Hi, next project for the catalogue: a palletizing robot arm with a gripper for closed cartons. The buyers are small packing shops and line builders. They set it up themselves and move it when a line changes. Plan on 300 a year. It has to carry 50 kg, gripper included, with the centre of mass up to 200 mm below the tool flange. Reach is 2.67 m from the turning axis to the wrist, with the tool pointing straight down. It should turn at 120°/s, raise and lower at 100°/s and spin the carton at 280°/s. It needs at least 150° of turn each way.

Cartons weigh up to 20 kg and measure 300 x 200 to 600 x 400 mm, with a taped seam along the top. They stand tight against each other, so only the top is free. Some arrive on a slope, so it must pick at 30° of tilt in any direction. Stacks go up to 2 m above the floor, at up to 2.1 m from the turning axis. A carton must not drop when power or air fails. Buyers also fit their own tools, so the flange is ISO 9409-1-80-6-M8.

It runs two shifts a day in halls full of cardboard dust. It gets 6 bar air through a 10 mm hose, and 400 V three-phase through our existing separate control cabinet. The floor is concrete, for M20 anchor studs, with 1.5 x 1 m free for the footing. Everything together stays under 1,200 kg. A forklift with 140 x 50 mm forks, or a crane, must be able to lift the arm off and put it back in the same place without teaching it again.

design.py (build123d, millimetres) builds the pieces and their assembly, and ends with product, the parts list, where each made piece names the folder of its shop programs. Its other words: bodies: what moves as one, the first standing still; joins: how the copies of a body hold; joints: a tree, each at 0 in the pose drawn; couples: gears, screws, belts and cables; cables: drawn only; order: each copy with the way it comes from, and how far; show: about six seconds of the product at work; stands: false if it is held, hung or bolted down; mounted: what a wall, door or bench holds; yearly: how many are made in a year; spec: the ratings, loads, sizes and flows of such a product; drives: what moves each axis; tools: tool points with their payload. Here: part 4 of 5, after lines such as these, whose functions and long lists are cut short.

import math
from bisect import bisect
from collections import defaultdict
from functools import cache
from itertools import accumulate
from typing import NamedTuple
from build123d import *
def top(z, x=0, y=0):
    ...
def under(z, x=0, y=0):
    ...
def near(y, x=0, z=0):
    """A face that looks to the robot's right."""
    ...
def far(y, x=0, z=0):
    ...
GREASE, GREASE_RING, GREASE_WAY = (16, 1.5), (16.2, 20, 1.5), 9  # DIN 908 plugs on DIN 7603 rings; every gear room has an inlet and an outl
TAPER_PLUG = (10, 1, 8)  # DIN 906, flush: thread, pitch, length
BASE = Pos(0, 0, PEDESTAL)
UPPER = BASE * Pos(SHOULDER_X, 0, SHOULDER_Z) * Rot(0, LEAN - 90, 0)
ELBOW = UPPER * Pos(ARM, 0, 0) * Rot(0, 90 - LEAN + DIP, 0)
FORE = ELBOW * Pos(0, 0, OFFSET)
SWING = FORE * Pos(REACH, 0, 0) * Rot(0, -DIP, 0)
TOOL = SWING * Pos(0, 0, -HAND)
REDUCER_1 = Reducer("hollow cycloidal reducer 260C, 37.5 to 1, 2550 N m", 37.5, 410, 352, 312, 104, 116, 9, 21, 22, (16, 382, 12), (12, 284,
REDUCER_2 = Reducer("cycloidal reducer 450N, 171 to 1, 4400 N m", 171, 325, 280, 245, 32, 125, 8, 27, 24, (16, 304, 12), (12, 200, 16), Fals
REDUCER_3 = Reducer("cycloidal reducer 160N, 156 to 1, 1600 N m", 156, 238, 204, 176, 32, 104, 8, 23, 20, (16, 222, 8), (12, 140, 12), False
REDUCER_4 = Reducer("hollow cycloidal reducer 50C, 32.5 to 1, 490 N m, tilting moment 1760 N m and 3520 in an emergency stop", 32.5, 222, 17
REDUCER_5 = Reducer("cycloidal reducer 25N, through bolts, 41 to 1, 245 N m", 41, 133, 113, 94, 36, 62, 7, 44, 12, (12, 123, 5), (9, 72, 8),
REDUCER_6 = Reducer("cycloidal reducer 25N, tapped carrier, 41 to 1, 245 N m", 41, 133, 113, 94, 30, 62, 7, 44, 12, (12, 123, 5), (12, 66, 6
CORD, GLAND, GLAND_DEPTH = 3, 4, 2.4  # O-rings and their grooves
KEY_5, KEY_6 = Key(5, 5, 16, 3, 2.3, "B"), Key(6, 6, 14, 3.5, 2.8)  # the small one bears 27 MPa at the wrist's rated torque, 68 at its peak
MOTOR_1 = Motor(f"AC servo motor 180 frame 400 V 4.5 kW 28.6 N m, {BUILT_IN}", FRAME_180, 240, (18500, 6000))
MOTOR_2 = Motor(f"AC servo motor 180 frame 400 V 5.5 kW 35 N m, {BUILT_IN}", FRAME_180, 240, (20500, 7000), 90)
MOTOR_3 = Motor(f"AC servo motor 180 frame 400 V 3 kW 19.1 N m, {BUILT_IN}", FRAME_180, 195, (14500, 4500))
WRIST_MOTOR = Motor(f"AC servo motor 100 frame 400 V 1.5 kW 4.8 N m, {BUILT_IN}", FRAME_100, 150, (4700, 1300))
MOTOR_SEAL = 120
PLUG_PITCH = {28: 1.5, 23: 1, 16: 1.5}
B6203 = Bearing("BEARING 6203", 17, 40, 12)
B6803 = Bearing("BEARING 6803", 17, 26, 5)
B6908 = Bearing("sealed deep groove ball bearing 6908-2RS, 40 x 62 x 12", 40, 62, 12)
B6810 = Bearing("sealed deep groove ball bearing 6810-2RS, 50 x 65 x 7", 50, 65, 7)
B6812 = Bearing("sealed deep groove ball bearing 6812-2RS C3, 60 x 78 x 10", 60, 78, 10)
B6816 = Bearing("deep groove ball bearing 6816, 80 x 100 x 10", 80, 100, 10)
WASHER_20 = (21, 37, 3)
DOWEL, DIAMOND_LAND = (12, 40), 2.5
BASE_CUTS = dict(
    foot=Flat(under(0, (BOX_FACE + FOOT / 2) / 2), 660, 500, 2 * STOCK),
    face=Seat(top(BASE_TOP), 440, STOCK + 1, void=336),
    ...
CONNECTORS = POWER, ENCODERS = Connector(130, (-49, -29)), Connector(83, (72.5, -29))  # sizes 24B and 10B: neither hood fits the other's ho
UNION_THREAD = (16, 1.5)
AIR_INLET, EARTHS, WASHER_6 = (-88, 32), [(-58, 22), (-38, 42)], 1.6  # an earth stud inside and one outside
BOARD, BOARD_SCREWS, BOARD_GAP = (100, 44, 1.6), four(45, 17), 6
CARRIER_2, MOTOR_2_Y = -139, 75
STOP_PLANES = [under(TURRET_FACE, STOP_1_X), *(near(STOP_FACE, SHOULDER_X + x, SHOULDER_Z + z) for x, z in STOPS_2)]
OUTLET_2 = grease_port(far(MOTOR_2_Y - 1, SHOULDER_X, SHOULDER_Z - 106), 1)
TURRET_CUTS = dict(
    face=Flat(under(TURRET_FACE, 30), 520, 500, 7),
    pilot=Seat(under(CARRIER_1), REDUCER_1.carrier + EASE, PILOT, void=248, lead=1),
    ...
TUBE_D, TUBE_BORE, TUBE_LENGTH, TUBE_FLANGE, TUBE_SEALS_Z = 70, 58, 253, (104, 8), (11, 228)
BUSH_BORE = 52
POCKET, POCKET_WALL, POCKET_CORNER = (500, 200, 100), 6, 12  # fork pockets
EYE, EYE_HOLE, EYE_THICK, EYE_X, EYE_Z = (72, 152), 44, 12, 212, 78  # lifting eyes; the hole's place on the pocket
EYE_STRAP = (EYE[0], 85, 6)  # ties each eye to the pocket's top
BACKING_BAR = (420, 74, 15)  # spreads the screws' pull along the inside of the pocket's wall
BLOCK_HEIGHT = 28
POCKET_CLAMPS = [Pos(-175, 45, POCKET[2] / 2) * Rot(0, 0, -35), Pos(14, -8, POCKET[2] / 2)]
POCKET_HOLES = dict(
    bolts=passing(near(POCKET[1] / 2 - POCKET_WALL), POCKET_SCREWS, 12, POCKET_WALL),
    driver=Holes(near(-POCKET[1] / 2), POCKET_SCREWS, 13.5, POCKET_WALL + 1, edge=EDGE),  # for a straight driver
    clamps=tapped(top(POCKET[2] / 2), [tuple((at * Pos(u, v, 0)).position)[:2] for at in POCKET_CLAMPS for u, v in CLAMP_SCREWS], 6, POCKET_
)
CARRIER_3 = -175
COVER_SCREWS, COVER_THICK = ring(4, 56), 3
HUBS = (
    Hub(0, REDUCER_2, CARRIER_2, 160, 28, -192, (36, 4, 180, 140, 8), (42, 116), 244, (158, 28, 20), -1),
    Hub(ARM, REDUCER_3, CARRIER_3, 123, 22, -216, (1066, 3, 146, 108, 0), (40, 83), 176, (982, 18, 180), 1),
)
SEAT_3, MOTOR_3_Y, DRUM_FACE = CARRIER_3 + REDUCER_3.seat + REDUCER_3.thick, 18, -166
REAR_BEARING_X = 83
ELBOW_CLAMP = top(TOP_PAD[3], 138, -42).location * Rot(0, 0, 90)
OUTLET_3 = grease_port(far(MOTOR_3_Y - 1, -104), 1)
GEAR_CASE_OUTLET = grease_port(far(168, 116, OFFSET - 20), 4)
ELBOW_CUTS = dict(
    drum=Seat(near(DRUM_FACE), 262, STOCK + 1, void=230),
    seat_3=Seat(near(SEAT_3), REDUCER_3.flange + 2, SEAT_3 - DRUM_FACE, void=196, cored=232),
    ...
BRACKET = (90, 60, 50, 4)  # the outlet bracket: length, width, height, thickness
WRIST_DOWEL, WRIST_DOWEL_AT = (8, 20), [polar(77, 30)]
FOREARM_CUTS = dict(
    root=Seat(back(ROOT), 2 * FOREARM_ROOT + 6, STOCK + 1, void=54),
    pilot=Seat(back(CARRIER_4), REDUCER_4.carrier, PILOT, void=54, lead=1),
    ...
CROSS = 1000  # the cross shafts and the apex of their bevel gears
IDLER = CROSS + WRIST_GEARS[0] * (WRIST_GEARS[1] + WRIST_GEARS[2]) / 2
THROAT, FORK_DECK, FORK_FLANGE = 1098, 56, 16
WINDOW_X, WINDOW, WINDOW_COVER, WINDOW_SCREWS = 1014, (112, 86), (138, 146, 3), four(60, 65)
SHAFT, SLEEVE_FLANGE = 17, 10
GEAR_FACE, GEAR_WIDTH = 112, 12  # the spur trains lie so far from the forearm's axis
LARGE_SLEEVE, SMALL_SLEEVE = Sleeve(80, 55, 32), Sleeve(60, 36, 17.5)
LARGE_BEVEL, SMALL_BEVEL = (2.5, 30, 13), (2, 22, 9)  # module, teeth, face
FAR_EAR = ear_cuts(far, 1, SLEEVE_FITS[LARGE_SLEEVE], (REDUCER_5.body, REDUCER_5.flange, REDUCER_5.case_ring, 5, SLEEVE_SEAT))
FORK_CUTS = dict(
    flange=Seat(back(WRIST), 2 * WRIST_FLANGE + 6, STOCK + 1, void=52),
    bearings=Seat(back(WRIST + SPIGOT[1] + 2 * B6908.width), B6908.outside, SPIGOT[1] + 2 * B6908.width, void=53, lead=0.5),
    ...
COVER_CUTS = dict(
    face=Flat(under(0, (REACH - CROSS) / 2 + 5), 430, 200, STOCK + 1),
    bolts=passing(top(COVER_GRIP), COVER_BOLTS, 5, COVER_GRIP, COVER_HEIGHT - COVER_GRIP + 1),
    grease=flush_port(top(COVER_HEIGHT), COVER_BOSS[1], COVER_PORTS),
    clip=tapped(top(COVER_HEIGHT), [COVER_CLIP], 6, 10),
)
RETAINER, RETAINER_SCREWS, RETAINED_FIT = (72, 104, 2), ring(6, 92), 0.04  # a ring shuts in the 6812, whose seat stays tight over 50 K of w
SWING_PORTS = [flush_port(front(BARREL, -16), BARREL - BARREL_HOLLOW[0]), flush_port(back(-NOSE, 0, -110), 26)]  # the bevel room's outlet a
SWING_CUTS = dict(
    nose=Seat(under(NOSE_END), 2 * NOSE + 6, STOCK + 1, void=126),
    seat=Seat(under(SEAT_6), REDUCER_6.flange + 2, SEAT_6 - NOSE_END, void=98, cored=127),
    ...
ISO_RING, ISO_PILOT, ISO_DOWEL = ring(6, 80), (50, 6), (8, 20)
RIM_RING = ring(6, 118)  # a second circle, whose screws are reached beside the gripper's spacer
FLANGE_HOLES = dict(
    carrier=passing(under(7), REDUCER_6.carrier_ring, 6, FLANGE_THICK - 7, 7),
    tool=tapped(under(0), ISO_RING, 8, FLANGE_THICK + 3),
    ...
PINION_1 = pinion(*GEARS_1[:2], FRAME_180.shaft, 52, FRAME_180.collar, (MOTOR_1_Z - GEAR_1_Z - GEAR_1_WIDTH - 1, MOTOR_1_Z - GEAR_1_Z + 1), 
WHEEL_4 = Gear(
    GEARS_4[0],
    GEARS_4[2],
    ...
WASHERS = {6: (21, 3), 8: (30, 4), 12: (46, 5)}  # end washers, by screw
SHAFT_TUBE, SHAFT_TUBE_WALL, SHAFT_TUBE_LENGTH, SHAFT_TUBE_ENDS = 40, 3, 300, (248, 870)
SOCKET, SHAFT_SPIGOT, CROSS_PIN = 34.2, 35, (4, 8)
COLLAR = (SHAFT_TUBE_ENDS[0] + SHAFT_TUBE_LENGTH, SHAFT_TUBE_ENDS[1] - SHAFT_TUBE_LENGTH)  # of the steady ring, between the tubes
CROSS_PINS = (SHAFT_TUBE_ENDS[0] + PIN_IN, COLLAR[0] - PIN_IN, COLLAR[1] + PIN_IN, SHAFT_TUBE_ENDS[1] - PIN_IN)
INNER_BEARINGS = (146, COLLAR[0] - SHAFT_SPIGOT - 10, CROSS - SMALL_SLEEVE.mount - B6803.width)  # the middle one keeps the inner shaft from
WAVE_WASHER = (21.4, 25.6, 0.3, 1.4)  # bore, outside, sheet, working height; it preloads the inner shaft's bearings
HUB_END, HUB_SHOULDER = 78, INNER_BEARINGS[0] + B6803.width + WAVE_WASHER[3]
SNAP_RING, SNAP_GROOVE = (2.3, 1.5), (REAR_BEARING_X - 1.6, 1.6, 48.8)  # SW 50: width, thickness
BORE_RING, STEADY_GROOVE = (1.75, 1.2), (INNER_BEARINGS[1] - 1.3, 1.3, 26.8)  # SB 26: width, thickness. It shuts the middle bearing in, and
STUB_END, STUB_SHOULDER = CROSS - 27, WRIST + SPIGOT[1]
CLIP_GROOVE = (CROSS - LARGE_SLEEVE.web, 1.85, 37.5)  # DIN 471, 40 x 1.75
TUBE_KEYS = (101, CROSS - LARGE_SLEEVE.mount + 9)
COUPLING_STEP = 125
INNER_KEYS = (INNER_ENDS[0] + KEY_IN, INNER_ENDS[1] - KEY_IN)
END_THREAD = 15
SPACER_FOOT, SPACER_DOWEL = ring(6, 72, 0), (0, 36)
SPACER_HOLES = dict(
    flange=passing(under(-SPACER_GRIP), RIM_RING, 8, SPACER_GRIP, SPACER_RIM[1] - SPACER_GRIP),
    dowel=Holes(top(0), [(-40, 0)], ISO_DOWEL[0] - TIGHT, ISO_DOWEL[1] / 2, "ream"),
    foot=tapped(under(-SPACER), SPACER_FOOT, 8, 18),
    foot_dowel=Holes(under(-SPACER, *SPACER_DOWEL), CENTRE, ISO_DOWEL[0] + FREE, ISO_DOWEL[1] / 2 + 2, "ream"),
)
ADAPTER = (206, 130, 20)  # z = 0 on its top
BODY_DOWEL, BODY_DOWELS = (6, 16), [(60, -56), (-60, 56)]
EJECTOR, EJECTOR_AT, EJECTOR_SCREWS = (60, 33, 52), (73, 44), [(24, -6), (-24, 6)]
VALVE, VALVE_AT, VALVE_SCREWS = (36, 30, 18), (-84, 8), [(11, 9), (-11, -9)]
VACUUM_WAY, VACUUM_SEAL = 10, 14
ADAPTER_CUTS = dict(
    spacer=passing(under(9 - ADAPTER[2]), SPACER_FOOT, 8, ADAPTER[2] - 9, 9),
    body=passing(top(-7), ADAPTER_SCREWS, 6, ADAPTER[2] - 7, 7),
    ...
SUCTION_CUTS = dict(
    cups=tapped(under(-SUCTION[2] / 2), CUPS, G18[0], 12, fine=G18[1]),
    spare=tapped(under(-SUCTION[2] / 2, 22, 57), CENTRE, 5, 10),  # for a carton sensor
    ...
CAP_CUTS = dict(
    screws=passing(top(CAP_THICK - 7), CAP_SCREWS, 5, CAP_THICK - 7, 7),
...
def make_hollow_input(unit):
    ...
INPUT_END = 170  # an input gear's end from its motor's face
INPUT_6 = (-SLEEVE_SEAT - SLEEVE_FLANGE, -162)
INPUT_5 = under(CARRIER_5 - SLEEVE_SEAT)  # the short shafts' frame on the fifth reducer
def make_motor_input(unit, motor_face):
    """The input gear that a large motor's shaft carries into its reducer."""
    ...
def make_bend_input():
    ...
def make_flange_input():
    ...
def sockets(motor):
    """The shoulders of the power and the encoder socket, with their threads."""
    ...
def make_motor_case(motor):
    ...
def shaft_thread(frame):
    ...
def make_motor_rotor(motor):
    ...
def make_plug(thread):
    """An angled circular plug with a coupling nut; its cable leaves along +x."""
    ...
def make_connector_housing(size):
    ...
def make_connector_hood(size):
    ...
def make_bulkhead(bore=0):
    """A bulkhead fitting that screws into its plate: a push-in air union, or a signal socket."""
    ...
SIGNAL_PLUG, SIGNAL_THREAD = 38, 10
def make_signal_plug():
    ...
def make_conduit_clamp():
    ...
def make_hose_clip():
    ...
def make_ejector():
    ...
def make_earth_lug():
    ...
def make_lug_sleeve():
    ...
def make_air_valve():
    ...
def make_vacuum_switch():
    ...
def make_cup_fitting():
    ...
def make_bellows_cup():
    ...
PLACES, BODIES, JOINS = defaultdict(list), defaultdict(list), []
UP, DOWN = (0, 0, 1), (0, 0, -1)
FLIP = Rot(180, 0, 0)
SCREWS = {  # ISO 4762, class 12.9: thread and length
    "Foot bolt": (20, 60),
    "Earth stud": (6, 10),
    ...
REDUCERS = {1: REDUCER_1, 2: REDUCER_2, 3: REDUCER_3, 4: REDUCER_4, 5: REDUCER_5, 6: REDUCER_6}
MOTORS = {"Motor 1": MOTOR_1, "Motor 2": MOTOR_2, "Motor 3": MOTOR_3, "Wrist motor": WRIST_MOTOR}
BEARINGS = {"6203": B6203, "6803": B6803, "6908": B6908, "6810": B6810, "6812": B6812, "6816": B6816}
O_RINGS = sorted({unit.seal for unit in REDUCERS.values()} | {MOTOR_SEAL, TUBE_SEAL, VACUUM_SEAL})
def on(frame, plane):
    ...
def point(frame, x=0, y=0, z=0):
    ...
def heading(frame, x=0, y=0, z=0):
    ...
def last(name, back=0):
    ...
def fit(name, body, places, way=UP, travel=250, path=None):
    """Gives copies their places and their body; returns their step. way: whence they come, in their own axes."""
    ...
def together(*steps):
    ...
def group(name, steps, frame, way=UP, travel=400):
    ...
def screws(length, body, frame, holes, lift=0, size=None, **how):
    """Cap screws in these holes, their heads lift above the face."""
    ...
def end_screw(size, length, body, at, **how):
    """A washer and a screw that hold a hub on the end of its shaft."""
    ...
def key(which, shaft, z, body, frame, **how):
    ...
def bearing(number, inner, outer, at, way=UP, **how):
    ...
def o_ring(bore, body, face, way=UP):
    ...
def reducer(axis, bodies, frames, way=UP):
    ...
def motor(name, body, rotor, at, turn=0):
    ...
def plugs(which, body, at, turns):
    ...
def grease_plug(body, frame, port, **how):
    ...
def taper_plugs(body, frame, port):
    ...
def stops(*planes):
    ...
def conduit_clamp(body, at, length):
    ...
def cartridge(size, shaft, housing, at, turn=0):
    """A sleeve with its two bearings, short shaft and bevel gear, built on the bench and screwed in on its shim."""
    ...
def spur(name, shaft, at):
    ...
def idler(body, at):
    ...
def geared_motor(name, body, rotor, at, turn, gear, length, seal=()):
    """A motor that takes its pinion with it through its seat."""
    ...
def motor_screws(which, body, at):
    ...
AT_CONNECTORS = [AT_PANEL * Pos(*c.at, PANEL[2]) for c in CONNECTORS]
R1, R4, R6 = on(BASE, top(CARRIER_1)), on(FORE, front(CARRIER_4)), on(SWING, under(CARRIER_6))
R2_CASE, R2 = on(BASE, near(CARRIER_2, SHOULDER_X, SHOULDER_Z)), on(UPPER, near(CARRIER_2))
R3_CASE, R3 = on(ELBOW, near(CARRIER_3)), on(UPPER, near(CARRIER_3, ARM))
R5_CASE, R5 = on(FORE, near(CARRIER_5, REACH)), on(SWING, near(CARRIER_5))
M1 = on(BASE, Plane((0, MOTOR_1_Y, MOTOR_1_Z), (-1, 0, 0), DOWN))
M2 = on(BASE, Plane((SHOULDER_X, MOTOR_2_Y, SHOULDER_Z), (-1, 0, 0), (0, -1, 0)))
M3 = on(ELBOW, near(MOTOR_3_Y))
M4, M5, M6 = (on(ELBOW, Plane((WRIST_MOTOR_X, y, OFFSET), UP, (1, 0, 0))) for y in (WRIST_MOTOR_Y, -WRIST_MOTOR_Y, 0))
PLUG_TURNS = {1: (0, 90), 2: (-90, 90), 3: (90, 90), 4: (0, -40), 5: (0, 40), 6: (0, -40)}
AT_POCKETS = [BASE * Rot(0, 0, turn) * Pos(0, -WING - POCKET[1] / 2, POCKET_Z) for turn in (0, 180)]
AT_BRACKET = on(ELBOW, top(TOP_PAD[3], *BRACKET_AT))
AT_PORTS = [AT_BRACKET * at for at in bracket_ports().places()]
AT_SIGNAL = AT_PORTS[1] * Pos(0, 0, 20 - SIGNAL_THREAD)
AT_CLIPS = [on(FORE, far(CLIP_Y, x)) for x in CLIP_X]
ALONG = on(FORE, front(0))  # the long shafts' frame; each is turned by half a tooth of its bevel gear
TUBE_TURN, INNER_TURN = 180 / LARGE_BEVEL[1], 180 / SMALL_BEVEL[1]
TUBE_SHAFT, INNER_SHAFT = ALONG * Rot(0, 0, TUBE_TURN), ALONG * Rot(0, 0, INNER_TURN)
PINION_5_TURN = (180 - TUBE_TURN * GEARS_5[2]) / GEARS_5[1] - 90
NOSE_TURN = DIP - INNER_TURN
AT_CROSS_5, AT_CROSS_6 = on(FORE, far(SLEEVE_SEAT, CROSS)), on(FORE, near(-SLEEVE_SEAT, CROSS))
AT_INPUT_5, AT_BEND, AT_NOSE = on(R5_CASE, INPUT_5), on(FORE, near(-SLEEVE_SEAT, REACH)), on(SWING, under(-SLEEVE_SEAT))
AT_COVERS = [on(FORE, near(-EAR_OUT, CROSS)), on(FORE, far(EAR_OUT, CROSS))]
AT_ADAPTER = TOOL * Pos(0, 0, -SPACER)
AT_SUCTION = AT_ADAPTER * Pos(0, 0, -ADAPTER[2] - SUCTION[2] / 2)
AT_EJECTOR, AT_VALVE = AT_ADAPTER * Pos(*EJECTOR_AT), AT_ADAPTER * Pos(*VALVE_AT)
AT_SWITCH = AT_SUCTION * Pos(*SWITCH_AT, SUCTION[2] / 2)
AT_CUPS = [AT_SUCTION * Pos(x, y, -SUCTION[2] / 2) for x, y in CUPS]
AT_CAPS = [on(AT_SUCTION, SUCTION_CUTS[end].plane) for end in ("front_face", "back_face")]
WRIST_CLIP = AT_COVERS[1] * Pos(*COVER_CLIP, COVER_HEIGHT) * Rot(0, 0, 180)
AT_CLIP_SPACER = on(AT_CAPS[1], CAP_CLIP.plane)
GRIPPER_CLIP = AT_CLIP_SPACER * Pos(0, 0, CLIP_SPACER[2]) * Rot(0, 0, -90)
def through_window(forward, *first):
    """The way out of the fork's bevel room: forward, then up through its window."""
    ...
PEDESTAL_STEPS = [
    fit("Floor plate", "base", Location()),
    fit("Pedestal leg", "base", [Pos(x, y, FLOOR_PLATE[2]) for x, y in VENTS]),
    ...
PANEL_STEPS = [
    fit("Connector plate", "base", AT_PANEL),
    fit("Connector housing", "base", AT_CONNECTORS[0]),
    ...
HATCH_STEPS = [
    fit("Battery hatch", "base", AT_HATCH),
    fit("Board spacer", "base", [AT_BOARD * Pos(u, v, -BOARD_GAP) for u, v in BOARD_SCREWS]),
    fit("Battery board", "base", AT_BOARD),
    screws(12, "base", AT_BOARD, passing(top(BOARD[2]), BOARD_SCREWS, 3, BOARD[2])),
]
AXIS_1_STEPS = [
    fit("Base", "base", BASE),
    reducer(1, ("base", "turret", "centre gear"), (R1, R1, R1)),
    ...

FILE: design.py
TURRET_STEPS = [
    *(fit(name, "base", [BASE * at for at in BASE_CUTS["bolts"].places(lift) if at.position.Y * side > 0], path=[[0, 0, 70], [0, 300 * side, 0]]) for side in (1, -1) for name, lift in (("Foot washer", 0), ("Foot bolt", WASHER_20[2]))),
    fit("Connector hood", "base", AT_CONNECTORS[0]),
    fit("Encoder hood", "base", AT_CONNECTORS[1]),
    *geared_motor("Motor 1", "turret", "rotor 1", M1, 180 / PINION_1.teeth, "Pinion 1", 35, [MOTOR_SEAL]),
    motor_screws(MOTOR_1, "turret", M1),
    *plugs(MOTOR_1, "turret", M1, PLUG_TURNS[1]),
    reducer(2, ("turret", "upper arm", "rotor 2"), (R2_CASE, R2, R2_CASE * Rot(0, 0, 180))),
    screws(45, "turret", BASE, TURRET_CUTS["reducer_2"], REDUCER_2.thick),
    *grease_plug("turret", BASE, OUTLET_2),
    *group("motor 2", [motor("Motor 2", "turret", "rotor 2", M2), o_ring(MOTOR_SEAL, "turret", M2)], M2, DOWN),
    motor_screws(MOTOR_2, "turret", M2),
    fit("Screw M12x110", "rotor 2", M2 * Pos(0, 0, INPUT_END)),
    *plugs(MOTOR_2, "turret", M2, PLUG_TURNS[2]),
    *stops(*STOP_PLANES[1:]),
    o_ring(REDUCER_2.seal, "upper arm", R2),
    fit("Upper arm", "upper arm", UPPER, (0, -1, 0), 400),
    screws(50, "upper arm", UPPER, HUBS[0].cuts["bolts"]),
]
FOREARM_STEPS = [
    fit("Forearm", "forearm", FORE),
    fit("Shaft seal", "forearm", on(FORE, FOREARM_CUTS["seal"].plane)),
    *group("reducer 4", [reducer(4, ("elbow", "forearm", "wheel 4"), (R4, R4, R4)), o_ring(REDUCER_4.seal, "forearm", R4)], R4, DOWN),
    screws(80, "forearm", R4, REDUCER_4.carrier_holes),
    fit("Wheel 4", "wheel 4", ALONG, DOWN),
    screws(16, "wheel 4", ALONG, WHEEL_4.holes[0]),
    *group(
        "tube shaft",
        [
            fit("Steady ring", "tube shaft", TUBE_SHAFT),
            bearing("6803", "inner shaft", "tube shaft", ALONG * Pos(0, 0, INNER_BEARINGS[1]), DOWN),
            fit("Bore snap ring", "tube shaft", TUBE_SHAFT * Pos(0, 0, INNER_BEARINGS[1] - BORE_RING[1]), DOWN),
            fit("Shaft tube", "tube shaft", TUBE_SHAFT * Pos(0, 0, SHAFT_TUBE_ENDS[0]), DOWN),
            fit("Shaft tube", "tube shaft", TUBE_SHAFT * Pos(0, 0, COLLAR[1])),
            fit("Rear hub", "tube shaft", TUBE_SHAFT, DOWN),
            fit("Front stub", "tube shaft", TUBE_SHAFT),
            fit("Cross pin", "tube shaft", [TUBE_SHAFT * at for at in pin_holes(*CROSS_PINS).places(-CROSS_PIN[1] - 0.2)], travel=40),
            key(KEY_6, B6810.bore, TUBE_KEYS[0], "tube shaft", TUBE_SHAFT),
            fit("Wheel 5", "tube shaft", TUBE_SHAFT, DOWN),
            bearing("6810", "tube shaft", "elbow", ALONG * Pos(0, 0, REAR_BEARING_X), DOWN),
            fit("Snap ring", "tube shaft", TUBE_SHAFT * Pos(0, 0, REAR_BEARING_X - SNAP_RING[1]), DOWN),
            fit("Wave washer", "tube shaft", TUBE_SHAFT * Pos(0, 0, HUB_SHOULDER - WAVE_WASHER[3]), DOWN),
            bearing("6803", "inner shaft", "tube shaft", ALONG * Pos(0, 0, INNER_BEARINGS[0]), DOWN),
            bearing("6803", "inner shaft", "tube shaft", ALONG * Pos(0, 0, INNER_BEARINGS[2])),
        ],
        ALONG,
        DOWN,
        1000,
    ),
    fit("Wrist dowel", "forearm", [FORE * at for at in FOREARM_CUTS["dowel"].places(-WRIST_DOWEL[1] / 2)]),
    *group(
        "wrist fork",
        [fit("Wrist fork", "forearm", FORE), *(bearing("6908", "tube shaft", "forearm", ALONG * Pos(0, 0, STUB_SHOULDER + k * B6908.width), DOWN) for k in (1, 0))],
        ALONG,
    ),
    screws(35, "forearm", FORE, FOREARM_CUTS["bolts"], FORK_FLANGE),
    key(KEY_6, B6908.bore, TUBE_KEYS[1], "tube shaft", TUBE_SHAFT, path=through_window(55, heading(TUBE_SHAFT, 3.7))),
    fit("Tube shaft bevel gear", "tube shaft", TUBE_SHAFT * Pos(0, 0, CROSS) * FLIP, path=through_window(55)),
    fit("Circlip", "tube shaft", TUBE_SHAFT * Pos(0, 0, CLIP_GROOVE[0]), path=through_window(45)),
    *group(
        "inner shaft",
        [fit("Inner shaft", "inner shaft", INNER_SHAFT), key(KEY_5, SHAFT, INNER_KEYS[0], "inner shaft", INNER_SHAFT), fit("Coupling", "inner shaft", INNER_SHAFT * Rot(0, 0, 180), DOWN), *end_screw(6, 16, "inner shaft", INNER_SHAFT * Pos(0, 0, COUPLING_STEP) * FLIP)],
        ALONG,
        DOWN,
        1000,
    ),
    key(KEY_5, SHAFT, INNER_KEYS[1], "inner shaft", INNER_SHAFT, path=through_window(45, heading(INNER_SHAFT, 3.2))),
    fit("Small bevel gear", "inner shaft", INNER_SHAFT * Pos(0, 0, CROSS) * FLIP, path=through_window(45)),
    *end_screw(6, 16, "inner shaft", INNER_SHAFT * Pos(0, 0, CROSS - SMALL_SLEEVE.web), path=through_window(30)),
    *grease_plug("forearm", FORE, FORK_CUTS["grease"]),
    *grease_plug("forearm", FORE, FORK_CUTS["outlet"]),
    *cartridge("Large", "cross shaft 5", "forearm", AT_CROSS_5),
    *cartridge("Small", "cross shaft 6", "forearm", AT_CROSS_6),
    fit("Window cover", "forearm", on(FORE, FORK_CUTS["window"].plane)),
    screws(12, "forearm", FORE, FORK_CUTS["window"], WINDOW_COVER[2]),
    *group(
        "swinging body",
        [
            fit("Swinging body", "swing", SWING),
            *grease_plug("swing", SWING, SWING_CUTS["grease"]),
            *(taper_plugs("swing", SWING, port) for port in SWING_PORTS),
            bearing("6812", "forearm", "swing", on(SWING, SWING_CUTS["bearing"].plane)),
            fit("Bearing retainer", "swing", on(SWING, SWING_CUTS["retainer"].plane)),
            fit("Retainer screw", "swing", [SWING * at for at in SWING_CUTS["retainer"].places(RETAINER[2])]),
            *cartridge("Small", "input 6", "swing", AT_NOSE, NOSE_TURN),
            reducer(6, ("swing", "flange", "input 6"), (R6, R6, R6 * Rot(0, 0, NOSE_TURN))),
            screws(20, "swing", SWING, SWING_CUTS["reducer"], REDUCER_6.thick),
            fit("Screw M6x50", "input 6", on(SWING, under(INPUT_6[1]))),
            o_ring(REDUCER_6.seal, "flange", R6),
            fit("Tool flange", "flange", TOOL, DOWN),
            screws(20, "flange", TOOL, FLANGE_HOLES["carrier"]),
            taper_plugs("flange", TOOL, FLANGE_HOLES["grease"]),
        ],
        SWING,
        DOWN,
    ),
    *group("reducer 5", [reducer(5, ("forearm", "swing", "input 5"), (R5_CASE, R5, R5_CASE)), o_ring(REDUCER_5.seal, "swing", R5)], R5, DOWN),
    screws(65, "swing", R5, REDUCER_5.carrier_holes),
    screws(25, "forearm", FORE, FAR_EAR["forward screws"], REDUCER_5.thick),
    *cartridge("Small", "bend shaft", "forearm", AT_BEND),
    key(KEY_5, SHAFT, SMALL_SLEEVE.keys[1], "input 5", AT_INPUT_5, path=[heading(AT_INPUT_5, 4), heading(AT_INPUT_5, z=100)]),
    *spur("Wrist wheel", "input 5", AT_INPUT_5),
    *spur("Wrist wheel", "bend shaft", AT_BEND),
    *spur("Wrist pinion", "cross shaft 5", AT_CROSS_5),
    *spur("Wrist pinion", "cross shaft 6", AT_CROSS_6),
    *idler("idler 5", on(FORE, far(GEAR_FACE, IDLER))),
    *idler("idler 6", on(FORE, near(-GEAR_FACE, IDLER))),
    *(step for at in AT_COVERS for step in (fit("Wrist cover", "forearm", at), screws(25, "forearm", at, COVER_CUTS["bolts"]), taper_plugs("forearm", at, COVER_CUTS["grease"]))),
    fit("Hose clip", "forearm", [*AT_CLIPS, WRIST_CLIP]),
    screws(10, "forearm", FORE, FOREARM_CUTS["clips"], 2),
    screws(10, "forearm", AT_COVERS[1], COVER_CUTS["clip"], 2),
]
ELBOW_STEPS = [
    fit("Elbow housing", "elbow", ELBOW),
    reducer(3, ("elbow", "upper arm", "rotor 3"), (R3_CASE, R3, R3_CASE)),
    screws(35, "elbow", ELBOW, ELBOW_CUTS["reducer_3"], REDUCER_3.thick),
    *grease_plug("elbow", ELBOW, OUTLET_3),
    *group("motor 3", [motor("Motor 3", "elbow", "rotor 3", M3), o_ring(MOTOR_SEAL, "elbow", M3)], M3, DOWN),
    motor_screws(MOTOR_3, "elbow", M3),
    fit("Screw M12x110", "rotor 3", M3 * Pos(0, 0, INPUT_END)),
    o_ring(REDUCER_3.seal, "upper arm", R3),
    *group("forearm with wrist", FOREARM_STEPS, ALONG),
    *(screws(30, "elbow", ELBOW, ELBOW_CUTS["reducer_4"]._replace(points=[p for p in REDUCER_4.case_ring if p[1] * side > 0]), REDUCER_4.thick, path=[heading(FORE, 180), heading(FORE, z=300 * side)]) for side in (1, -1)),
    *geared_motor("Wrist motor", "elbow", "rotor 4", M4, 0, "Pinion 4", 20),
    *geared_motor("Wrist motor", "elbow", "rotor 5", M5, PINION_5_TURN, "Pinion 5", 20),
    motor("Wrist motor", "elbow", "inner shaft", M6, INNER_TURN + 90),
    *(motor_screws(WRIST_MOTOR, "elbow", at) for at in (M4, M5, M6)),
    *plugs(MOTOR_3, "elbow", M3, PLUG_TURNS[3]),
    *(step for axis, at in ((4, M4), (5, M5), (6, M6)) for step in plugs(WRIST_MOTOR, "elbow", at, PLUG_TURNS[axis])),
    *grease_plug("elbow", ELBOW, ELBOW_CUTS["grease"]),
    *grease_plug("elbow", ELBOW, GEAR_CASE_OUTLET),
    *conduit_clamp("elbow", ELBOW * ELBOW_CLAMP, 16),
    fit("Outlet bracket", "elbow", AT_BRACKET),
    screws(12, "elbow", ELBOW, ELBOW_CUTS["bracket"], BRACKET[3]),
    fit("Air union", "elbow", AT_PORTS[0], travel=60),
    fit("Signal socket", "elbow", AT_PORTS[1], travel=60),
    fit("Signal plug", "elbow", AT_SIGNAL, travel=60),
]


def hub_steps(hub, cover):
    return [
        *grease_plug("upper arm", UPPER, hub.cuts["grease"]),
        fit(cover, "upper arm", on(UPPER, hub.cuts["cover"].plane)),
        screws(12, "upper arm", UPPER, hub.cuts["cover_screws"], COVER_THICK),
        *conduit_clamp("upper arm", UPPER * hub.clamp_at, 16),
    ]


def pocket_steps(at, name):
    eyes = [on(at, near(-POCKET[1] / 2, x, EYE_Z)) for x in (EYE_X, -EYE_X)]
    straps = [on(at, top(POCKET[2] / 2, x, (EYE_STRAP[1] - POCKET[1]) / 2)) for x in (EYE_X, -EYE_X)]
    steps = [fit("Fork pocket", "turret", at), fit("Lifting eye", "turret", eyes), fit("Eye strap", "turret", straps)]
    for k in (0, 1):
        eye, strap, pocket = last("Lifting eye", k), last("Eye strap", k), last("Fork pocket")
        JOINS.extend([[eye, pocket, "weld"], [strap, pocket, "weld"], [strap, eye, "weld"]])
    inside = [heading(at, y=-50), heading(at, -600)]
    return [*group(name, steps, at, (0, -1, 0)), fit("Backing bar", "turret", on(at, POCKET_HOLES["bolts"].plane), path=inside), screws(40, "turret", at, POCKET_HOLES["bolts"], BACKING_BAR[2], path=inside)]


def cup_steps():
    return [together(fit("Cup fitting", "flange", AT_CUPS, DOWN), fit("Bellows cup", "flange", AT_CUPS))]


# The gripper is built and leak-tested on the bench, and goes on and off the tool flange as one, by the six screws in its spacer's rim
GRIPPER_STEPS = [
    fit("Suction body", "flange", AT_SUCTION),
    *(step for at in AT_CAPS for step in (fit("Cap gasket", "flange", at), fit("End cap", "flange", at), screws(20, "flange", at, CAP_CUTS["screws"]))),
    *cup_steps(),
    fit("Vacuum switch", "flange", AT_SWITCH),
    fit("Body dowel", "flange", [AT_SUCTION * at for at in SUCTION_CUTS["dowels"].places(-BODY_DOWEL[1] / 2)]),
    o_ring(VACUUM_SEAL, "flange", on(AT_EJECTOR, top(-ADAPTER[2]))),
    *group(
        "spacer with adapter",
        [
            fit("Adapter plate", "flange", AT_ADAPTER),
            fit("Tool dowel", "flange", AT_ADAPTER * Pos(*SPACER_DOWEL, -ISO_DOWEL[1] / 2)),
            fit("Tool spacer", "flange", TOOL),
            fit("Tool dowel", "flange", [TOOL * at for at in SPACER_HOLES["dowel"].places(-ISO_DOWEL[1] / 2)]),
            screws(25, "flange", AT_ADAPTER, ADAPTER_CUTS["spacer"]),
        ],
        TOOL,
    ),
    screws(25, "flange", AT_ADAPTER, ADAPTER_CUTS["body"], travel=60),
    fit(f"O-ring {VACUUM_SEAL}", "flange", AT_EJECTOR * Pos(0, 0, -GLAND_DEPTH / 2), path=[heading(TOOL, z=10), heading(TOOL, 300)]),
    fit("Ejector", "flange", AT_EJECTOR, path=[heading(TOOL, z=5), heading(TOOL, y=200)]),
    screws(60, "flange", AT_ADAPTER, ADAPTER_CUTS["ejector"], EJECTOR[2], travel=70),
    fit("Air valve", "flange", AT_VALVE, (-1, 0, 0)),
    screws(25, "flange", AT_ADAPTER, ADAPTER_CUTS["valve"], VALVE[2], travel=60),
    fit("Clip spacer", "flange", AT_CLIP_SPACER),
    fit("Hose clip", "flange", GRIPPER_CLIP),
    screws(30, "flange", AT_CAPS[1], CAP_CLIP, CLIP_SPACER[2] + 2),
]
ORDER = [
    *PEDESTAL_STEPS,
    *group("base with turret", AXIS_1_STEPS, BASE),
    *TURRET_STEPS,
    *group("elbow with forearm", ELBOW_STEPS, ELBOW, (0, 1, 0)),
    screws(40, "upper arm", UPPER, HUBS[1].cuts["bolts"]),
    *hub_steps(HUBS[0], "Shoulder cover"),
    *hub_steps(HUBS[1], "Elbow cover"),
    *pocket_steps(AT_POCKETS[0], "right fork pocket"),
    *pocket_steps(AT_POCKETS[1], "left fork pocket"),
    *(step for at in POCKET_CLAMPS for step in (fit("Clamp block", "turret", AT_POCKETS[0] * at), *conduit_clamp("turret", AT_POCKETS[0] * at * Pos(0, 0, BLOCK_HEIGHT), 40))),
    *group("gripper", GRIPPER_STEPS, TOOL, DOWN),
    *(screws(20, "flange", TOOL, SPACER_HOLES["flange"]._replace(points=[p for p in RIM_RING if p[1] * side < 0]), path=[heading(TOOL, z=-35), heading(TOOL, y=400 * side)]) for side in (1, -1)),
]


if __name__ == "__main__":
    assembly = Compound(
        children=[
            *[at * make_floor_plate() for at in PLACES["Floor plate"]],  # Floor plate
            *[at * make_pedestal_leg() for at in PLACES["Pedestal leg"]],  # Pedestal leg
            *[at * make_top_plate() for at in PLACES["Top plate"]],  # Top plate
            *[at * make_access_cover() for at in PLACES["Access cover"]],  # Access cover
            *[at * make_base() for at in PLACES["Base"]],  # Base
            *[at * make_connector_plate() for at in PLACES["Connector plate"]],  # Connector plate
            *[at * make_battery_hatch() for at in PLACES["Battery hatch"]],  # Battery hatch
            *[at * make_harness_plate() for at in PLACES["Harness plate"]],  # Harness plate
            *[at * make_battery_board() for at in PLACES["Battery board"]],  # Battery board
            *[at * make_cable_tube() for at in PLACES["Cable tube"]],  # Cable tube
            *[at * make_centre_gear() for at in PLACES["Centre gear"]],  # Centre gear
            *[at * make_pinion_1() for at in PLACES["Pinion 1"]],  # Pinion 1
            *[at * make_turret() for at in PLACES["Turret"]],  # Turret
            *[at * make_stop() for at in PLACES["Stop"]],  # Stop
            *[at * make_stop_buffer() for at in PLACES["Stop buffer"]],  # Stop buffer
            *[at * make_stop_pin() for at in PLACES["Stop pin"]],  # Stop pin
            *[at * make_fork_pocket() for at in PLACES["Fork pocket"]],  # Fork pocket
            *[at * make_lifting_eye() for at in PLACES["Lifting eye"]],  # Lifting eye
            *[at * make_eye_strap() for at in PLACES["Eye strap"]],  # Eye strap
            *[at * make_backing_bar() for at in PLACES["Backing bar"]],  # Backing bar
            *[at * make_clamp_block() for at in PLACES["Clamp block"]],  # Clamp block
            *[at * make_upper_arm() for at in PLACES["Upper arm"]],  # Upper arm
            *[at * make_shoulder_cover() for at in PLACES["Shoulder cover"]],  # Shoulder cover
            *[at * make_elbow_cover() for at in PLACES["Elbow cover"]],  # Elbow cover
            *[at * make_elbow_housing() for at in PLACES["Elbow housing"]],  # Elbow housing
            *[at * make_outlet_bracket() for at in PLACES["Outlet bracket"]],  # Outlet bracket
            *[at * make_pinion_4() for at in PLACES["Pinion 4"]],  # Pinion 4
            *[at * make_wheel_4() for at in PLACES["Wheel 4"]],  # Wheel 4
            *[at * make_pinion_5() for at in PLACES["Pinion 5"]],  # Pinion 5
            *[at * make_wheel_5() for at in PLACES["Wheel 5"]],  # Wheel 5
            *[at * make_forearm() for at in PLACES["Forearm"]],  # Forearm
            *[at * make_shaft_tube() for at in PLACES["Shaft tube"]],  # Shaft tube
            *[at * make_rear_hub() for at in PLACES["Rear hub"]],  # Rear hub
            *[at * make_steady_ring() for at in PLACES["Steady ring"]],  # Steady ring
            *[at * make_front_stub() for at in PLACES["Front stub"]],  # Front stub
            *[at * make_inner_shaft() for at in PLACES["Inner shaft"]],  # Inner shaft
            *[at * make_coupling() for at in PLACES["Coupling"]],  # Coupling
            *[at * make_wrist_fork() for at in PLACES["Wrist fork"]],  # Wrist fork
            *[at * make_window_cover() for at in PLACES["Window cover"]],  # Window cover
            *[at * make_large_sleeve() for at in PLACES["Large sleeve"]],  # Large sleeve
            *[at * make_small_sleeve() for at in PLACES["Small sleeve"]],  # Small sleeve
            *[at * make_shim(LARGE_SLEEVE) for at in PLACES["Large shim"]],  # Large shim
            *[at * make_shim(SMALL_SLEEVE) for at in PLACES["Small shim"]],  # Small shim
            *[at * make_large_bevel_shaft() for at in PLACES["Large bevel shaft"]],  # Large bevel shaft
            *[at * make_small_bevel_shaft() for at in PLACES["Small bevel shaft"]],  # Small bevel shaft
            *[at * make_wrist_pinion() for at in PLACES["Wrist pinion"]],  # Wrist pinion
            *[at * make_wrist_wheel() for at in PLACES["Wrist wheel"]],  # Wrist wheel
            *[at * make_idler_gear() for at in PLACES["Idler gear"]],  # Idler gear
            *[at * make_idler_pin() for at in PLACES["Idler pin"]],  # Idler pin
            *[at * make_end_washer(6) for at in PLACES["End washer 6"]],  # End washer 6
            *[at * make_end_washer(8) for at in PLACES["End washer 8"]],  # End washer 8
            *[at * make_end_washer(12) for at in PLACES["End washer 12"]],  # End washer 12
            *[at * make_wrist_cover() for at in PLACES["Wrist cover"]],  # Wrist cover
            *[at * make_swinging_body() for at in PLACES["Swinging body"]],  # Swinging body
            *[at * make_bearing_retainer() for at in PLACES["Bearing retainer"]],  # Bearing retainer
            *[at * make_tool_flange() for at in PLACES["Tool flange"]],  # Tool flange
            *[at * make_tool_spacer() for at in PLACES["Tool spacer"]],  # Tool spacer
            *[at * make_adapter_plate() for at in PLACES["Adapter plate"]],  # Adapter plate
            *[at * make_suction_body() for at in PLACES["Suction body"]],  # Suction body

            *[at * make_cap_gasket() for at in PLACES["Cap gasket"]],  # Cap gasket
            *[at * make_end_cap() for at in PLACES["End cap"]],  # End cap
            *[at * make_reducer_case(REDUCER_1) for at in PLACES["Reducer 1 case"]],  # Reducer 1 case
            *[at * make_reducer_carrier(REDUCER_1) for at in PLACES["Reducer 1 carrier"]],  # Reducer 1 carrier
            *[at * make_hollow_input(REDUCER_1) for at in PLACES["Reducer 1 input"]],  # Reducer 1 input
            *[at * make_reducer_case(REDUCER_2) for at in PLACES["Reducer 2 case"]],  # Reducer 2 case
            *[at * make_reducer_carrier(REDUCER_2) for at in PLACES["Reducer 2 carrier"]],  # Reducer 2 carrier
            *[at * make_motor_input(REDUCER_2, CARRIER_2 - MOTOR_2_Y) for at in PLACES["Reducer 2 input"]],  # Reducer 2 input
            *[at * make_reducer_case(REDUCER_3) for at in PLACES["Reducer 3 case"]],  # Reducer 3 case
            *[at * make_reducer_carrier(REDUCER_3) for at in PLACES["Reducer 3 carrier"]],  # Reducer 3 carrier
            *[at * make_motor_input(REDUCER_3, CARRIER_3 - MOTOR_3_Y) for at in PLACES["Reducer 3 input"]],  # Reducer 3 input
            *[at * make_reducer_case(REDUCER_4) for at in PLACES["Reducer 4 case"]],  # Reducer 4 case
            *[at * make_reducer_carrier(REDUCER_4) for at in PLACES["Reducer 4 carrier"]],  # Reducer 4 carrier
            *[at * make_hollow_input(REDUCER_4) for at in PLACES["Reducer 4 input"]],  # Reducer 4 input
            *[at * make_reducer_case(REDUCER_5) for at in PLACES["Reducer 5 case"]],  # Reducer 5 case
            *[at * make_reducer_carrier(REDUCER_5) for at in PLACES["Reducer 5 carrier"]],  # Reducer 5 carrier
            *[at * make_bend_input() for at in PLACES["Reducer 5 input"]],  # Reducer 5 input
            *[at * make_reducer_case(REDUCER_6) for at in PLACES["Reducer 6 case"]],  # Reducer 6 case
            *[at * make_reducer_carrier(REDUCER_6) for at in PLACES["Reducer 6 carrier"]],  # Reducer 6 carrier
            *[at * make_flange_input() for at in PLACES["Reducer 6 input"]],  # Reducer 6 input
            *[at * make_motor_case(MOTOR_1) for at in PLACES["Motor 1 case"]],  # Motor 1 case
            *[at * make_motor_rotor(MOTOR_1) for at in PLACES["Motor 1 rotor"]],  # Motor 1 rotor
            *[at * make_motor_case(MOTOR_2) for at in PLACES["Motor 2 case"]],  # Motor 2 case
            *[at * make_motor_rotor(MOTOR_2) for at in PLACES["Motor 2 rotor"]],  # Motor 2 rotor
            *[at * make_motor_case(MOTOR_3) for at in PLACES["Motor 3 case"]],  # Motor 3 case
            *[at * make_motor_rotor(MOTOR_3) for at in PLACES["Motor 3 rotor"]],  # Motor 3 rotor
            *[at * make_motor_case(WRIST_MOTOR) for at in PLACES["Wrist motor case"]],  # Wrist motor case
            *[at * make_motor_rotor(WRIST_MOTOR) for at in PLACES["Wrist motor rotor"]],  # Wrist motor rotor
            *[at * make_bevel_gear(LARGE_BEVEL, LARGE_SLEEVE, SHAFT, 50, KEY_5) for at in PLACES["Large bevel gear"]],  # Large bevel gear
            *[at * make_bevel_gear(LARGE_BEVEL, LARGE_SLEEVE, B6908.bore, 50, KEY_6) for at in PLACES["Tube shaft bevel gear"]],  # Tube shaft bevel gear
            *[at * make_bevel_gear(SMALL_BEVEL, SMALL_SLEEVE, SHAFT, 30, KEY_5) for at in PLACES["Small bevel gear"]],  # Small bevel gear
            *[at * make_inner_ring(B6203) for at in PLACES["Inner ring 6203"]],  # Inner ring 6203
            *[at * make_outer_ring(B6203) for at in PLACES["Outer ring 6203"]],  # Outer ring 6203
            *[at * make_inner_ring(B6803) for at in PLACES["Inner ring 6803"]],  # Inner ring 6803
            *[at * make_outer_ring(B6803) for at in PLACES["Outer ring 6803"]],  # Outer ring 6803
            *[at * make_inner_ring(B6908) for at in PLACES["Inner ring 6908"]],  # Inner ring 6908
            *[at * make_outer_ring(B6908) for at in PLACES["Outer ring 6908"]],  # Outer ring 6908
            *[at * make_inner_ring(B6810) for at in PLACES["Inner ring 6810"]],  # Inner ring 6810
            *[at * make_outer_ring(B6810) for at in PLACES["Outer ring 6810"]],  # Outer ring 6810
            *[at * make_inner_ring(B6812) for at in PLACES["Inner ring 6812"]],  # Inner ring 6812
            *[at * make_outer_ring(B6812) for at in PLACES["Outer ring 6812"]],  # Outer ring 6812
            *[at * make_inner_ring(B6816) for at in PLACES["Inner ring 6816"]],  # Inner ring 6816
            *[at * make_outer_ring(B6816) for at in PLACES["Outer ring 6816"]],  # Outer ring 6816
            *[at * make_key(KEY_5) for at in PLACES["Key 5"]],  # Key 5
            *[at * make_key(KEY_6) for at in PLACES["Key 6"]],  # Key 6
            *[at * make_circlip() for at in PLACES["Circlip"]],  # Circlip
            *[at * make_snap_ring() for at in PLACES["Snap ring"]],  # Snap ring
            *[at * make_bore_circlip() for at in PLACES["Bore circlip"]],  # Bore circlip
            *[at * make_bore_snap_ring() for at in PLACES["Bore snap ring"]],  # Bore snap ring
            *[at * make_wave_washer() for at in PLACES["Wave washer"]],  # Wave washer
            *[at * make_shaft_seal() for at in PLACES["Shaft seal"]],  # Shaft seal
            *[at * make_cable_bush() for at in PLACES["Cable bush"]],  # Cable bush
            *[at * make_ring(*GREASE_RING) for at in PLACES["Sealing ring"]],  # Sealing ring
            *[at * make_grease_plug() for at in PLACES["Grease plug"]],  # Grease plug
            *[at * make_taper_plug() for at in PLACES["Taper plug"]],  # Taper plug
            *[at * make_ring(*WASHER_20) for at in PLACES["Foot washer"]],  # Foot washer
            *[at * make_ring(6.4, 12, WASHER_6) for at in PLACES["Earth washer"]],  # Earth washer
            *[at * make_earth_lug() for at in PLACES["Earth lug"]],  # Earth lug
            *[at * make_lug_sleeve() for at in PLACES["Earth lug sleeve"]],  # Earth lug sleeve
            *[at * make_ring(6.1, 11.8, WASHER_6) for at in PLACES["Earth lock washer"]],  # Earth lock washer
            *[at * make_ring(3.2, 6, BOARD_GAP) for at in PLACES["Board spacer"]],  # Board spacer
            *[at * make_dowel(*DOWEL) for at in PLACES["Foot dowel"]],  # Foot dowel
            *[at * make_diamond_pin() for at in PLACES["Diamond pin"]],  # Diamond pin
            *[at * make_dowel(*WRIST_DOWEL) for at in PLACES["Wrist dowel"]],  # Wrist dowel
            *[at * make_dowel(*ISO_DOWEL) for at in PLACES["Tool dowel"]],  # Tool dowel
            *[at * make_dowel(*BODY_DOWEL) for at in PLACES["Body dowel"]],  # Body dowel
            *[at * make_dowel(*CROSS_PIN) for at in PLACES["Cross pin"]],  # Cross pin
            *[at * make_connector_housing(POWER) for at in PLACES["Connector housing"]],  # Connector housing
            *[at * make_connector_hood(POWER) for at in PLACES["Connector hood"]],  # Connector hood
            *[at * make_connector_housing(ENCODERS) for at in PLACES["Encoder housing"]],  # Encoder housing
            *[at * make_connector_hood(ENCODERS) for at in PLACES["Encoder hood"]],  # Encoder hood
            *[at * make_plug(28) for at in PLACES["Plug M28"]],  # Plug M28
            *[at * make_plug(23) for at in PLACES["Plug M23"]],  # Plug M23
            *[at * make_plug(16) for at in PLACES["Plug M16"]],  # Plug M16
            *[at * make_bulkhead(10) for at in PLACES["Air union"]],  # Air union
            *[at * make_bulkhead() for at in PLACES["Signal socket"]],  # Signal socket
            *[at * make_signal_plug() for at in PLACES["Signal plug"]],  # Signal plug
            *[at * make_conduit_clamp() for at in PLACES["Conduit clamp"]],  # Conduit clamp
            *[at * make_hose_clip() for at in PLACES["Hose clip"]],  # Hose clip
            *[at * make_ring(*CLIP_SPACER) for at in PLACES["Clip spacer"]],  # Clip spacer
            *[at * make_ejector() for at in PLACES["Ejector"]],  # Ejector
            *[at * make_air_valve() for at in PLACES["Air valve"]],  # Air valve
            *[at * make_vacuum_switch() for at in PLACES["Vacuum switch"]],  # Vacuum switch
            *[at * make_cup_fitting() for at in PLACES["Cup fitting"]],  # Cup fitting
            *[at * make_bellows_cup() for at in PLACES["Bellows cup"]],  # Bellows cup
            *[at * make_o_ring(14) for at in PLACES["O-ring 14"]],  # O-ring 14
            *[at * make_o_ring(46) for at in PLACES["O-ring 46"]],  # O-ring 46
            *[at * make_o_ring(65) for at in PLACES["O-ring 65"]],  # O-ring 65
            *[at * make_o_ring(84) for at in PLACES["O-ring 84"]],  # O-ring 84
            *[at * make_o_ring(100) for at in PLACES["O-ring 100"]],  # O-ring 100
            *[at * make_o_ring(120) for at in PLACES["O-ring 120"]],  # O-ring 120
            *[at * make_o_ring(128) for at in PLACES["O-ring 128"]],  # O-ring 128
            *[at * make_o_ring(140) for at in PLACES["O-ring 140"]],  # O-ring 140
            *[at * make_o_ring(258) for at in PLACES["O-ring 258"]],  # O-ring 258
            *[at * make_cap_screw(*SCREWS["Foot bolt"]) for at in PLACES["Foot bolt"]],  # Foot bolt
            *[at * make_cap_screw(*SCREWS["Earth stud"]) for at in PLACES["Earth stud"]],  # Earth stud
            *[at * make_button_screw() for at in PLACES["Retainer screw"]],  # Retainer screw
            *[at * make_cap_screw(*SCREWS["Screw M16x50"]) for at in PLACES["Screw M16x50"]],  # Screw M16x50
            *[at * make_cap_screw(*SCREWS["Screw M12x120"]) for at in PLACES["Screw M12x120"]],  # Screw M12x120
            *[at * make_cap_screw(*SCREWS["Screw M12x110"]) for at in PLACES["Screw M12x110"]],  # Screw M12x110
            *[at * make_cap_screw(*SCREWS["Screw M12x45"]) for at in PLACES["Screw M12x45"]],  # Screw M12x45
            *[at * make_cap_screw(*SCREWS["Screw M12x40"]) for at in PLACES["Screw M12x40"]],  # Screw M12x40
            *[at * make_cap_screw(*SCREWS["Screw M12x35"]) for at in PLACES["Screw M12x35"]],  # Screw M12x35
            *[at * make_cap_screw(*SCREWS["Screw M10x80"]) for at in PLACES["Screw M10x80"]],  # Screw M10x80
            *[at * make_cap_screw(*SCREWS["Screw M10x35"]) for at in PLACES["Screw M10x35"]],  # Screw M10x35
            *[at * make_cap_screw(*SCREWS["Screw M8x65"]) for at in PLACES["Screw M8x65"]],  # Screw M8x65
            *[at * make_cap_screw(*SCREWS["Screw M8x35"]) for at in PLACES["Screw M8x35"]],  # Screw M8x35
            *[at * make_cap_screw(*SCREWS["Screw M8x30"]) for at in PLACES["Screw M8x30"]],  # Screw M8x30
            *[at * make_cap_screw(*SCREWS["Screw M8x25"]) for at in PLACES["Screw M8x25"]],  # Screw M8x25
            *[at * make_cap_screw(*SCREWS["Screw M8x20"]) for at in PLACES["Screw M8x20"]],  # Screw M8x20
            *[at * make_cap_screw(*SCREWS["Screw M6x50"]) for at in PLACES["Screw M6x50"]],  # Screw M6x50
            *[at * make_cap_screw(*SCREWS["Screw M6x45"]) for at in PLACES["Screw M6x45"]],  # Screw M6x45
            *[at * make_cap_screw(*SCREWS["Screw M6x40"]) for at in PLACES["Screw M6x40"]],  # Screw M6x40
            *[at * make_cap_screw(*SCREWS["Screw M6x30"]) for at in PLACES["Screw M6x30"]],  # Screw M6x30
            *[at * make_cap_screw(*SCREWS["Screw M6x25"]) for at in PLACES["Screw M6x25"]],  # Screw M6x25
            *[at * make_cap_screw(*SCREWS["Screw M6x20"]) for at in PLACES["Screw M6x20"]],  # Screw M6x20
            *[at * make_cap_screw(*SCREWS["Screw M6x16"]) for at in PLACES["Screw M6x16"]],  # Screw M6x16
            *[at * make_cap_screw(*SCREWS["Screw M6x12"]) for at in PLACES["Screw M6x12"]],  # Screw M6x12
            *[at * make_cap_screw(*SCREWS["Screw M6x10"]) for at in PLACES["Screw M6x10"]],  # Screw M6x10
            *[at * make_cap_screw(*SCREWS["Screw M5x25"]) for at in PLACES["Screw M5x25"]],  # Screw M5x25
            *[at * make_cap_screw(*SCREWS["Screw M5x20"]) for at in PLACES["Screw M5x20"]],  # Screw M5x20
            *[at * make_cap_screw(*SCREWS["Screw M5x16"]) for at in PLACES["Screw M5x16"]],  # Screw M5x16
            *[at * make_cap_screw(*SCREWS["Screw M5x12"]) for at in PLACES["Screw M5x12"]],  # Screw M5x12
            *[at * make_cap_screw(*SCREWS["Screw M4x60"]) for at in PLACES["Screw M4x60"]],  # Screw M4x60
            *[at * make_cap_screw(*SCREWS["Screw M4x25"]) for at in PLACES["Screw M4x25"]],  # Screw M4x25
            *[at * make_cap_screw(*SCREWS["Screw M4x10"]) for at in PLACES["Screw M4x10"]],  # Screw M4x10
            *[at * make_cap_screw(*SCREWS["Screw M4x8"]) for at in PLACES["Screw M4x8"]],  # Screw M4x8
            *[at * make_cap_screw(*SCREWS["Screw M3x12"]) for at in PLACES["Screw M3x12"]],  # Screw M3x12
        ]
    )


# ================================================================ the product

BLUE, YELLOW, BLACK, ORANGE = "#1b69b1 paint", "#d9c21e plastic", "#17191b paint", "#d18a14 paint"
IRON, CAST_ALUMINIUM, C45 = "ductile iron", "aluminium A356", "steel C45"
GEAR_STEEL = "case-hardening steel 16MnCr5"  # at up to 13 m/s the flanks want grinding after the quench; no machine here grinds teeth, so they are hobbed to size
S235, S355, TOUGH_STEEL, ALUMINIUM = "mild steel S235", "structural steel S355", "alloy steel 42CrMo4", "aluminium 6061-T6"
MADE = {  # material, finish
    "Floor plate": (S235, "#8a5a36 paint"),
    "Pedestal leg": (S235, ORANGE),
    "Top plate": (S235, ORANGE),
    "Access cover": (S235, ORANGE),
    "Base": (IRON, BLUE),
    "Connector plate": (S235, BLUE),
    "Battery hatch": (S235, BLUE),
    "Harness plate": (S235, "zinc steel"),
    "Battery board": ("FR4", "green plastic"),
    "Cable tube": (C45, "blackened steel"),
    "Centre gear": (GEAR_STEEL, "steel"),
    "Pinion 1": (GEAR_STEEL, "steel"),
    "Turret": (IRON, BLUE),
    "Stop": (TOUGH_STEEL, "steel"),
    "Stop buffer": ("TPU", YELLOW),
    "Stop pin": (TOUGH_STEEL, "blackened steel"),
    "Fork pocket": (S355, BLACK),
    "Lifting eye": (S355, BLACK),
    "Eye strap": (S355, BLACK),
    "Backing bar": (S355, BLACK),
    "Clamp block": (ALUMINIUM, BLACK),
    "Upper arm": (IRON, BLUE),
    "Shoulder cover": (S235, BLUE),
    "Elbow cover": (S235, BLUE),
    "Elbow housing": (CAST_ALUMINIUM, BLUE),
    "Outlet bracket": (S235, BLUE),
    "Pinion 4": (GEAR_STEEL, "steel"),
    "Wheel 4": (GEAR_STEEL, "steel"),
    "Pinion 5": (GEAR_STEEL, "steel"),
    "Wheel 5": (GEAR_STEEL, "steel"),
    "Forearm": (CAST_ALUMINIUM, BLUE),
    "Shaft tube": (S355, "steel"),
    "Rear hub": (GEAR_STEEL, "steel"),
    "Steady ring": (S355, "steel"),
    "Front stub": (S355, "steel"),
    "Inner shaft": ("hardened shaft steel", "steel"),
    "Coupling": (C45, "steel"),
    "Wrist fork": (CAST_ALUMINIUM, BLUE),
    "Window cover": (ALUMINIUM, BLUE),
    "Large sleeve": (C45, "steel"),
    "Small sleeve": (C45, "steel"),
    "Large shim": ("steel DC01", "steel"),
    "Small shim": ("steel DC01", "steel"),
    "Large bevel shaft": (C45, "steel"),
    "Small bevel shaft": (C45, "steel"),
    "Wrist pinion": (GEAR_STEEL, "steel"),
    "Wrist wheel": (GEAR_STEEL, "steel"),
    "Idler gear": (GEAR_STEEL, "steel"),
    "Idler pin": (C45, "steel"),
    **{f"End washer {size}": (S235, "steel") for size in WASHERS},
    "Wrist cover": (CAST_ALUMINIUM, BLUE),
    "Swinging body": (CAST_ALUMINIUM, BLUE),
    "Bearing retainer": (S235, "zinc steel"),
    "Tool flange": (C45, "blackened steel"),
    "Tool spacer": (ALUMINIUM, "aluminium"),
    "Adapter plate": (ALUMINIUM, "aluminium"),
    "Suction body": ("aluminium 6063-T6", "aluminium"),
    "Cap gasket": ("rubber NBR", "black rubber"),
    "End cap": (ALUMINIUM, BLACK),
}


def bought(name, grams, finish="steel", material="steel", threads=(), **more):
    return {"bought": name, "grams": grams, "finish": finish, "material": material, **({"threads": list(threads)} if threads else {}), **more}


def thread(male, d, pitch, start, end, plane=Plane.XY):
    return {"male": male, "d": d, "pitch": pitch, "from": point(plane.location, z=start), "to": point(plane.location, z=end)}


def reducer_pieces(axis, unit):
    carrier = (TUBE_THREADS.threads() + OUTLET_1.threads() if axis == 1 else []) if unit.through else unit.carrier_holes.threads()
    shaft = sleeve_threads(unit).threads() if axis in (1, 4) else [thread(False, 6, 1, SMALL_SLEEVE.ends[1], SMALL_SLEEVE.ends[1] - END_THREAD, INPUT_5)] if axis == 5 else []
    finishes = (BLUE if axis in (1, 4) else "steel", "steel", "steel")
    return {f"Reducer {axis} {part}": bought(unit.name, grams, finish, threads=threads) for part, grams, finish, threads in zip(("case", "carrier", "input"), unit.grams, finishes, ([], carrier, shaft))}


def motor_pieces(name, which):
    return {
        f"{name} case": bought(which.name, which.grams[0], BLACK, threads=[thread(True, d, PLUG_PITCH[d], 0, 8, plane) for plane, d in sockets(which)]),
        f"{name} rotor": bought(which.name, which.grams[1], threads=shaft_thread(which.frame).threads()),
    }


def bearing_pieces(number, which):
    grams = lambda a, b: round(0.005 * (b * b - a * a) * which.width)
    if which.name.startswith("BEARING"):
        return {f"{ring} ring {number}": {"bought": which.name} for ring in ("Inner", "Outer")}
    return {f"Inner ring {number}": bought(which.name, grams(which.bore, race(which))), f"Outer ring {number}": bought(which.name, grams(race(which), which.outside))}


CUP = "bellows suction cup 50 mm, 2.5 folds, NBR, G1/8 male with 1 mm flow restrictor, 66 N"
CONNECTOR = "heavy-duty modular power connector size 24B with keyed frame and locking levers, 500 V, earth and 9 contacts of 40 A, 20 of 16 A and 12 of 10 A"
ENCODER_CONNECTOR = "heavy-duty shielded signal connector size 10B with keyed insert and locking levers, 50 V, 42 contacts of 10 A"
BEVELS = "hardened and ground straight mitre gear, module {}, {} teeth, bore {} with keyway"
LUG = "crimp ring terminal M6, yellow, 4-6 mm2"
UNION = [thread(True, *UNION_THREAD, 0, -18)]
BOUGHT = {
    **{name: {"bought": f"ISO4762 M{size}x{length}", "finish": "blackened steel"} for name, (size, length) in SCREWS.items()},
    "Retainer screw": {"bought": "ISO7380 M{}x{}".format(*BUTTON_SCREW), "finish": "blackened steel"},
    **{f"O-ring {bore}": {"bought": f"ORING {bore}x{CORD}"} for bore in O_RINGS},
    **{name: entry for axis, unit in REDUCERS.items() for name, entry in reducer_pieces(axis, unit).items()},
    **{name: entry for kind, which in MOTORS.items() for name, entry in motor_pieces(kind, which).items()},
    **{name: entry for number, which in BEARINGS.items() for name, entry in bearing_pieces(number, which).items()},
    "Foot washer": {"bought": "ISO7089 M20"},
    "Earth washer": {"bought": "ISO7089 M6"},
    "Earth lug": bought(LUG, 1.87, "tin", "copper, tinned"),
    "Earth lug sleeve": bought(LUG, 0.19, "yellow plastic", "pvc"),
    "Earth lock washer": bought("spring lock washer M6, DIN 127 B, 6.1 x 11.8 x 1.6", 0.855, "zinc steel", "spring steel"),
    "Foot dowel": {"bought": "ISO2338 {}x{}".format(*DOWEL)},
    "Diamond pin": bought("hardened diamond locating pin {} m6 x {}".format(*DOWEL), 28),
    "Wrist dowel": {"bought": "ISO2338 {}x{}".format(*WRIST_DOWEL)},
    "Tool dowel": {"bought": "ISO2338 {}x{}".format(*ISO_DOWEL)},
    "Body dowel": {"bought": "ISO2338 {}x{}".format(*BODY_DOWEL)},
    "Cross pin": {"bought": "ISO2338 {}x{}".format(*CROSS_PIN)},
    "Key 5": bought("square-ended parallel key DIN6885 B 5 x 5 x 16, steel C45", 3.1),
    "Key 6": bought("parallel key DIN6885 A 6 x 6 x 14, steel C45", 3.6),
    "Circlip": bought("shaft circlip DIN 471 40 x 1.75, groove 37.5 x 1.85", 6, "blackened steel", "spring steel", flexible=True),
    "Snap ring": bought("snap ring for shafts SW 50, 1.5 thick, groove 48.8 x 1.6", 4.2, "blackened steel", "spring steel", flexible=True),
    "Bore circlip": bought("bore circlip DIN 472 40 x 1.75, groove 42.5 x 1.85", 5, "blackened steel", "spring steel", flexible=True),
    "Bore snap ring": bought("snap ring for bores SB 26, 1.2 thick, groove 26.8 x 1.3", 1.2, "blackened steel", "spring steel", flexible=True),
    "Wave washer": bought("wave spring washer for bearing 6000, 25.6 x 21.4 x 0.3, 40 N", 0.365, "steel", "spring steel", flexible=True),
    "Shaft seal": bought("rotary shaft seal 50 x 72 x 8, type A, nbr", 37.1, "black rubber", "rubber"),
    "Cable bush": bought(f"slit edge-protecting bush {TUBE_BORE} x {BUSH_BORE}, PA6", 19, "black plastic", "PA6"),
    "Sealing ring": bought("flat sealing ring DIN 7603 16 x 20 x 1.5, copper, for M16", 1.44, "copper", "copper, annealed"),
    "Grease plug": bought("screw plug DIN908 M16x1.5, steel, hexagon socket 8", 22, "zinc steel", threads=[thread(True, *GREASE, 0, -12)]),
    "Taper plug": bought("taper screw plug DIN906 M10x1, steel, hexagon socket 5", 4.2, "zinc steel", threads=[thread(True, *TAPER_PLUG[:2], 0, -TAPER_PLUG[2])]),
    "Large bevel gear": bought(BEVELS.format(*LARGE_BEVEL[:2], SHAFT), 390),
    "Tube shaft bevel gear": bought(BEVELS.format(*LARGE_BEVEL[:2], B6908.bore), 250),
    "Small bevel gear": bought(BEVELS.format(*SMALL_BEVEL[:2], SHAFT), 95),
    "Board spacer": bought("spacer sleeve 3.2 x 6 x 6, PA6", 0.2, "white plastic", "PA6"),
    "Connector housing": bought(CONNECTOR, 260, "#8d9294 paint", "aluminium"),
    "Connector hood": bought(CONNECTOR, 340, "#8d9294 paint", "aluminium"),
    "Encoder housing": bought(ENCODER_CONNECTOR, 160, "#8d9294 paint", "aluminium"),
    "Encoder hood": bought(ENCODER_CONNECTOR, 210, "#8d9294 paint", "aluminium"),
    "Plug M28": bought("angled keyed servo power plug M28, 6 poles, 630 V 46 A", 180, BLACK, "zinc", [thread(False, 28, PLUG_PITCH[28], 0, 9)]),
    "Plug M23": bought("angled keyed servo power plug M23, 6 poles, 630 V 28 A", 95, BLACK, "zinc", [thread(False, 23, PLUG_PITCH[23], 0, 9)]),
    "Plug M16": bought("angled keyed shielded encoder plug M16, 10 poles, 30 V 2 A", 45, BLACK, "zinc", [thread(False, 16, PLUG_PITCH[16], 0, 9)]),
    "Air union": bought("push-in bulkhead union for 10 mm air hose, M16x1.5", 40, "nickel", "brass", UNION),
    "Signal socket": bought("keyed bulkhead signal socket M16, 8 poles, 30 V 2 A", 35, "nickel", "brass", UNION),
    "Signal plug": bought("straight keyed signal plug M16, 8 poles, 30 V 2 A", 30, "nickel", "brass", [thread(False, *UNION_THREAD, 0, SIGNAL_THREAD + 1)]),
    "Conduit clamp": bought("conduit holder with swivel insert, NW 36", 140, "black plastic", "PA6"),
    "Hose clip": bought("P-clip 17 mm, steel with rubber liner", 12, BLACK),
    "Clip spacer": bought("spacer sleeve {} x {} x {}, aluminium".format(*CLIP_SPACER), 3.9, "aluminium", "aluminium"),
    "Ejector": bought("multi-stage vacuum ejector with filter, silencer, non-return valve and 24 V 2 W release valve, 6 bar, 180 l/min", 190, "#7d8486 plastic", "PA6"),
    "Air valve": bought("3/2 solenoid air valve 24 V 2 W, normally open", 70, "#7d8486 plastic", "PA6"),
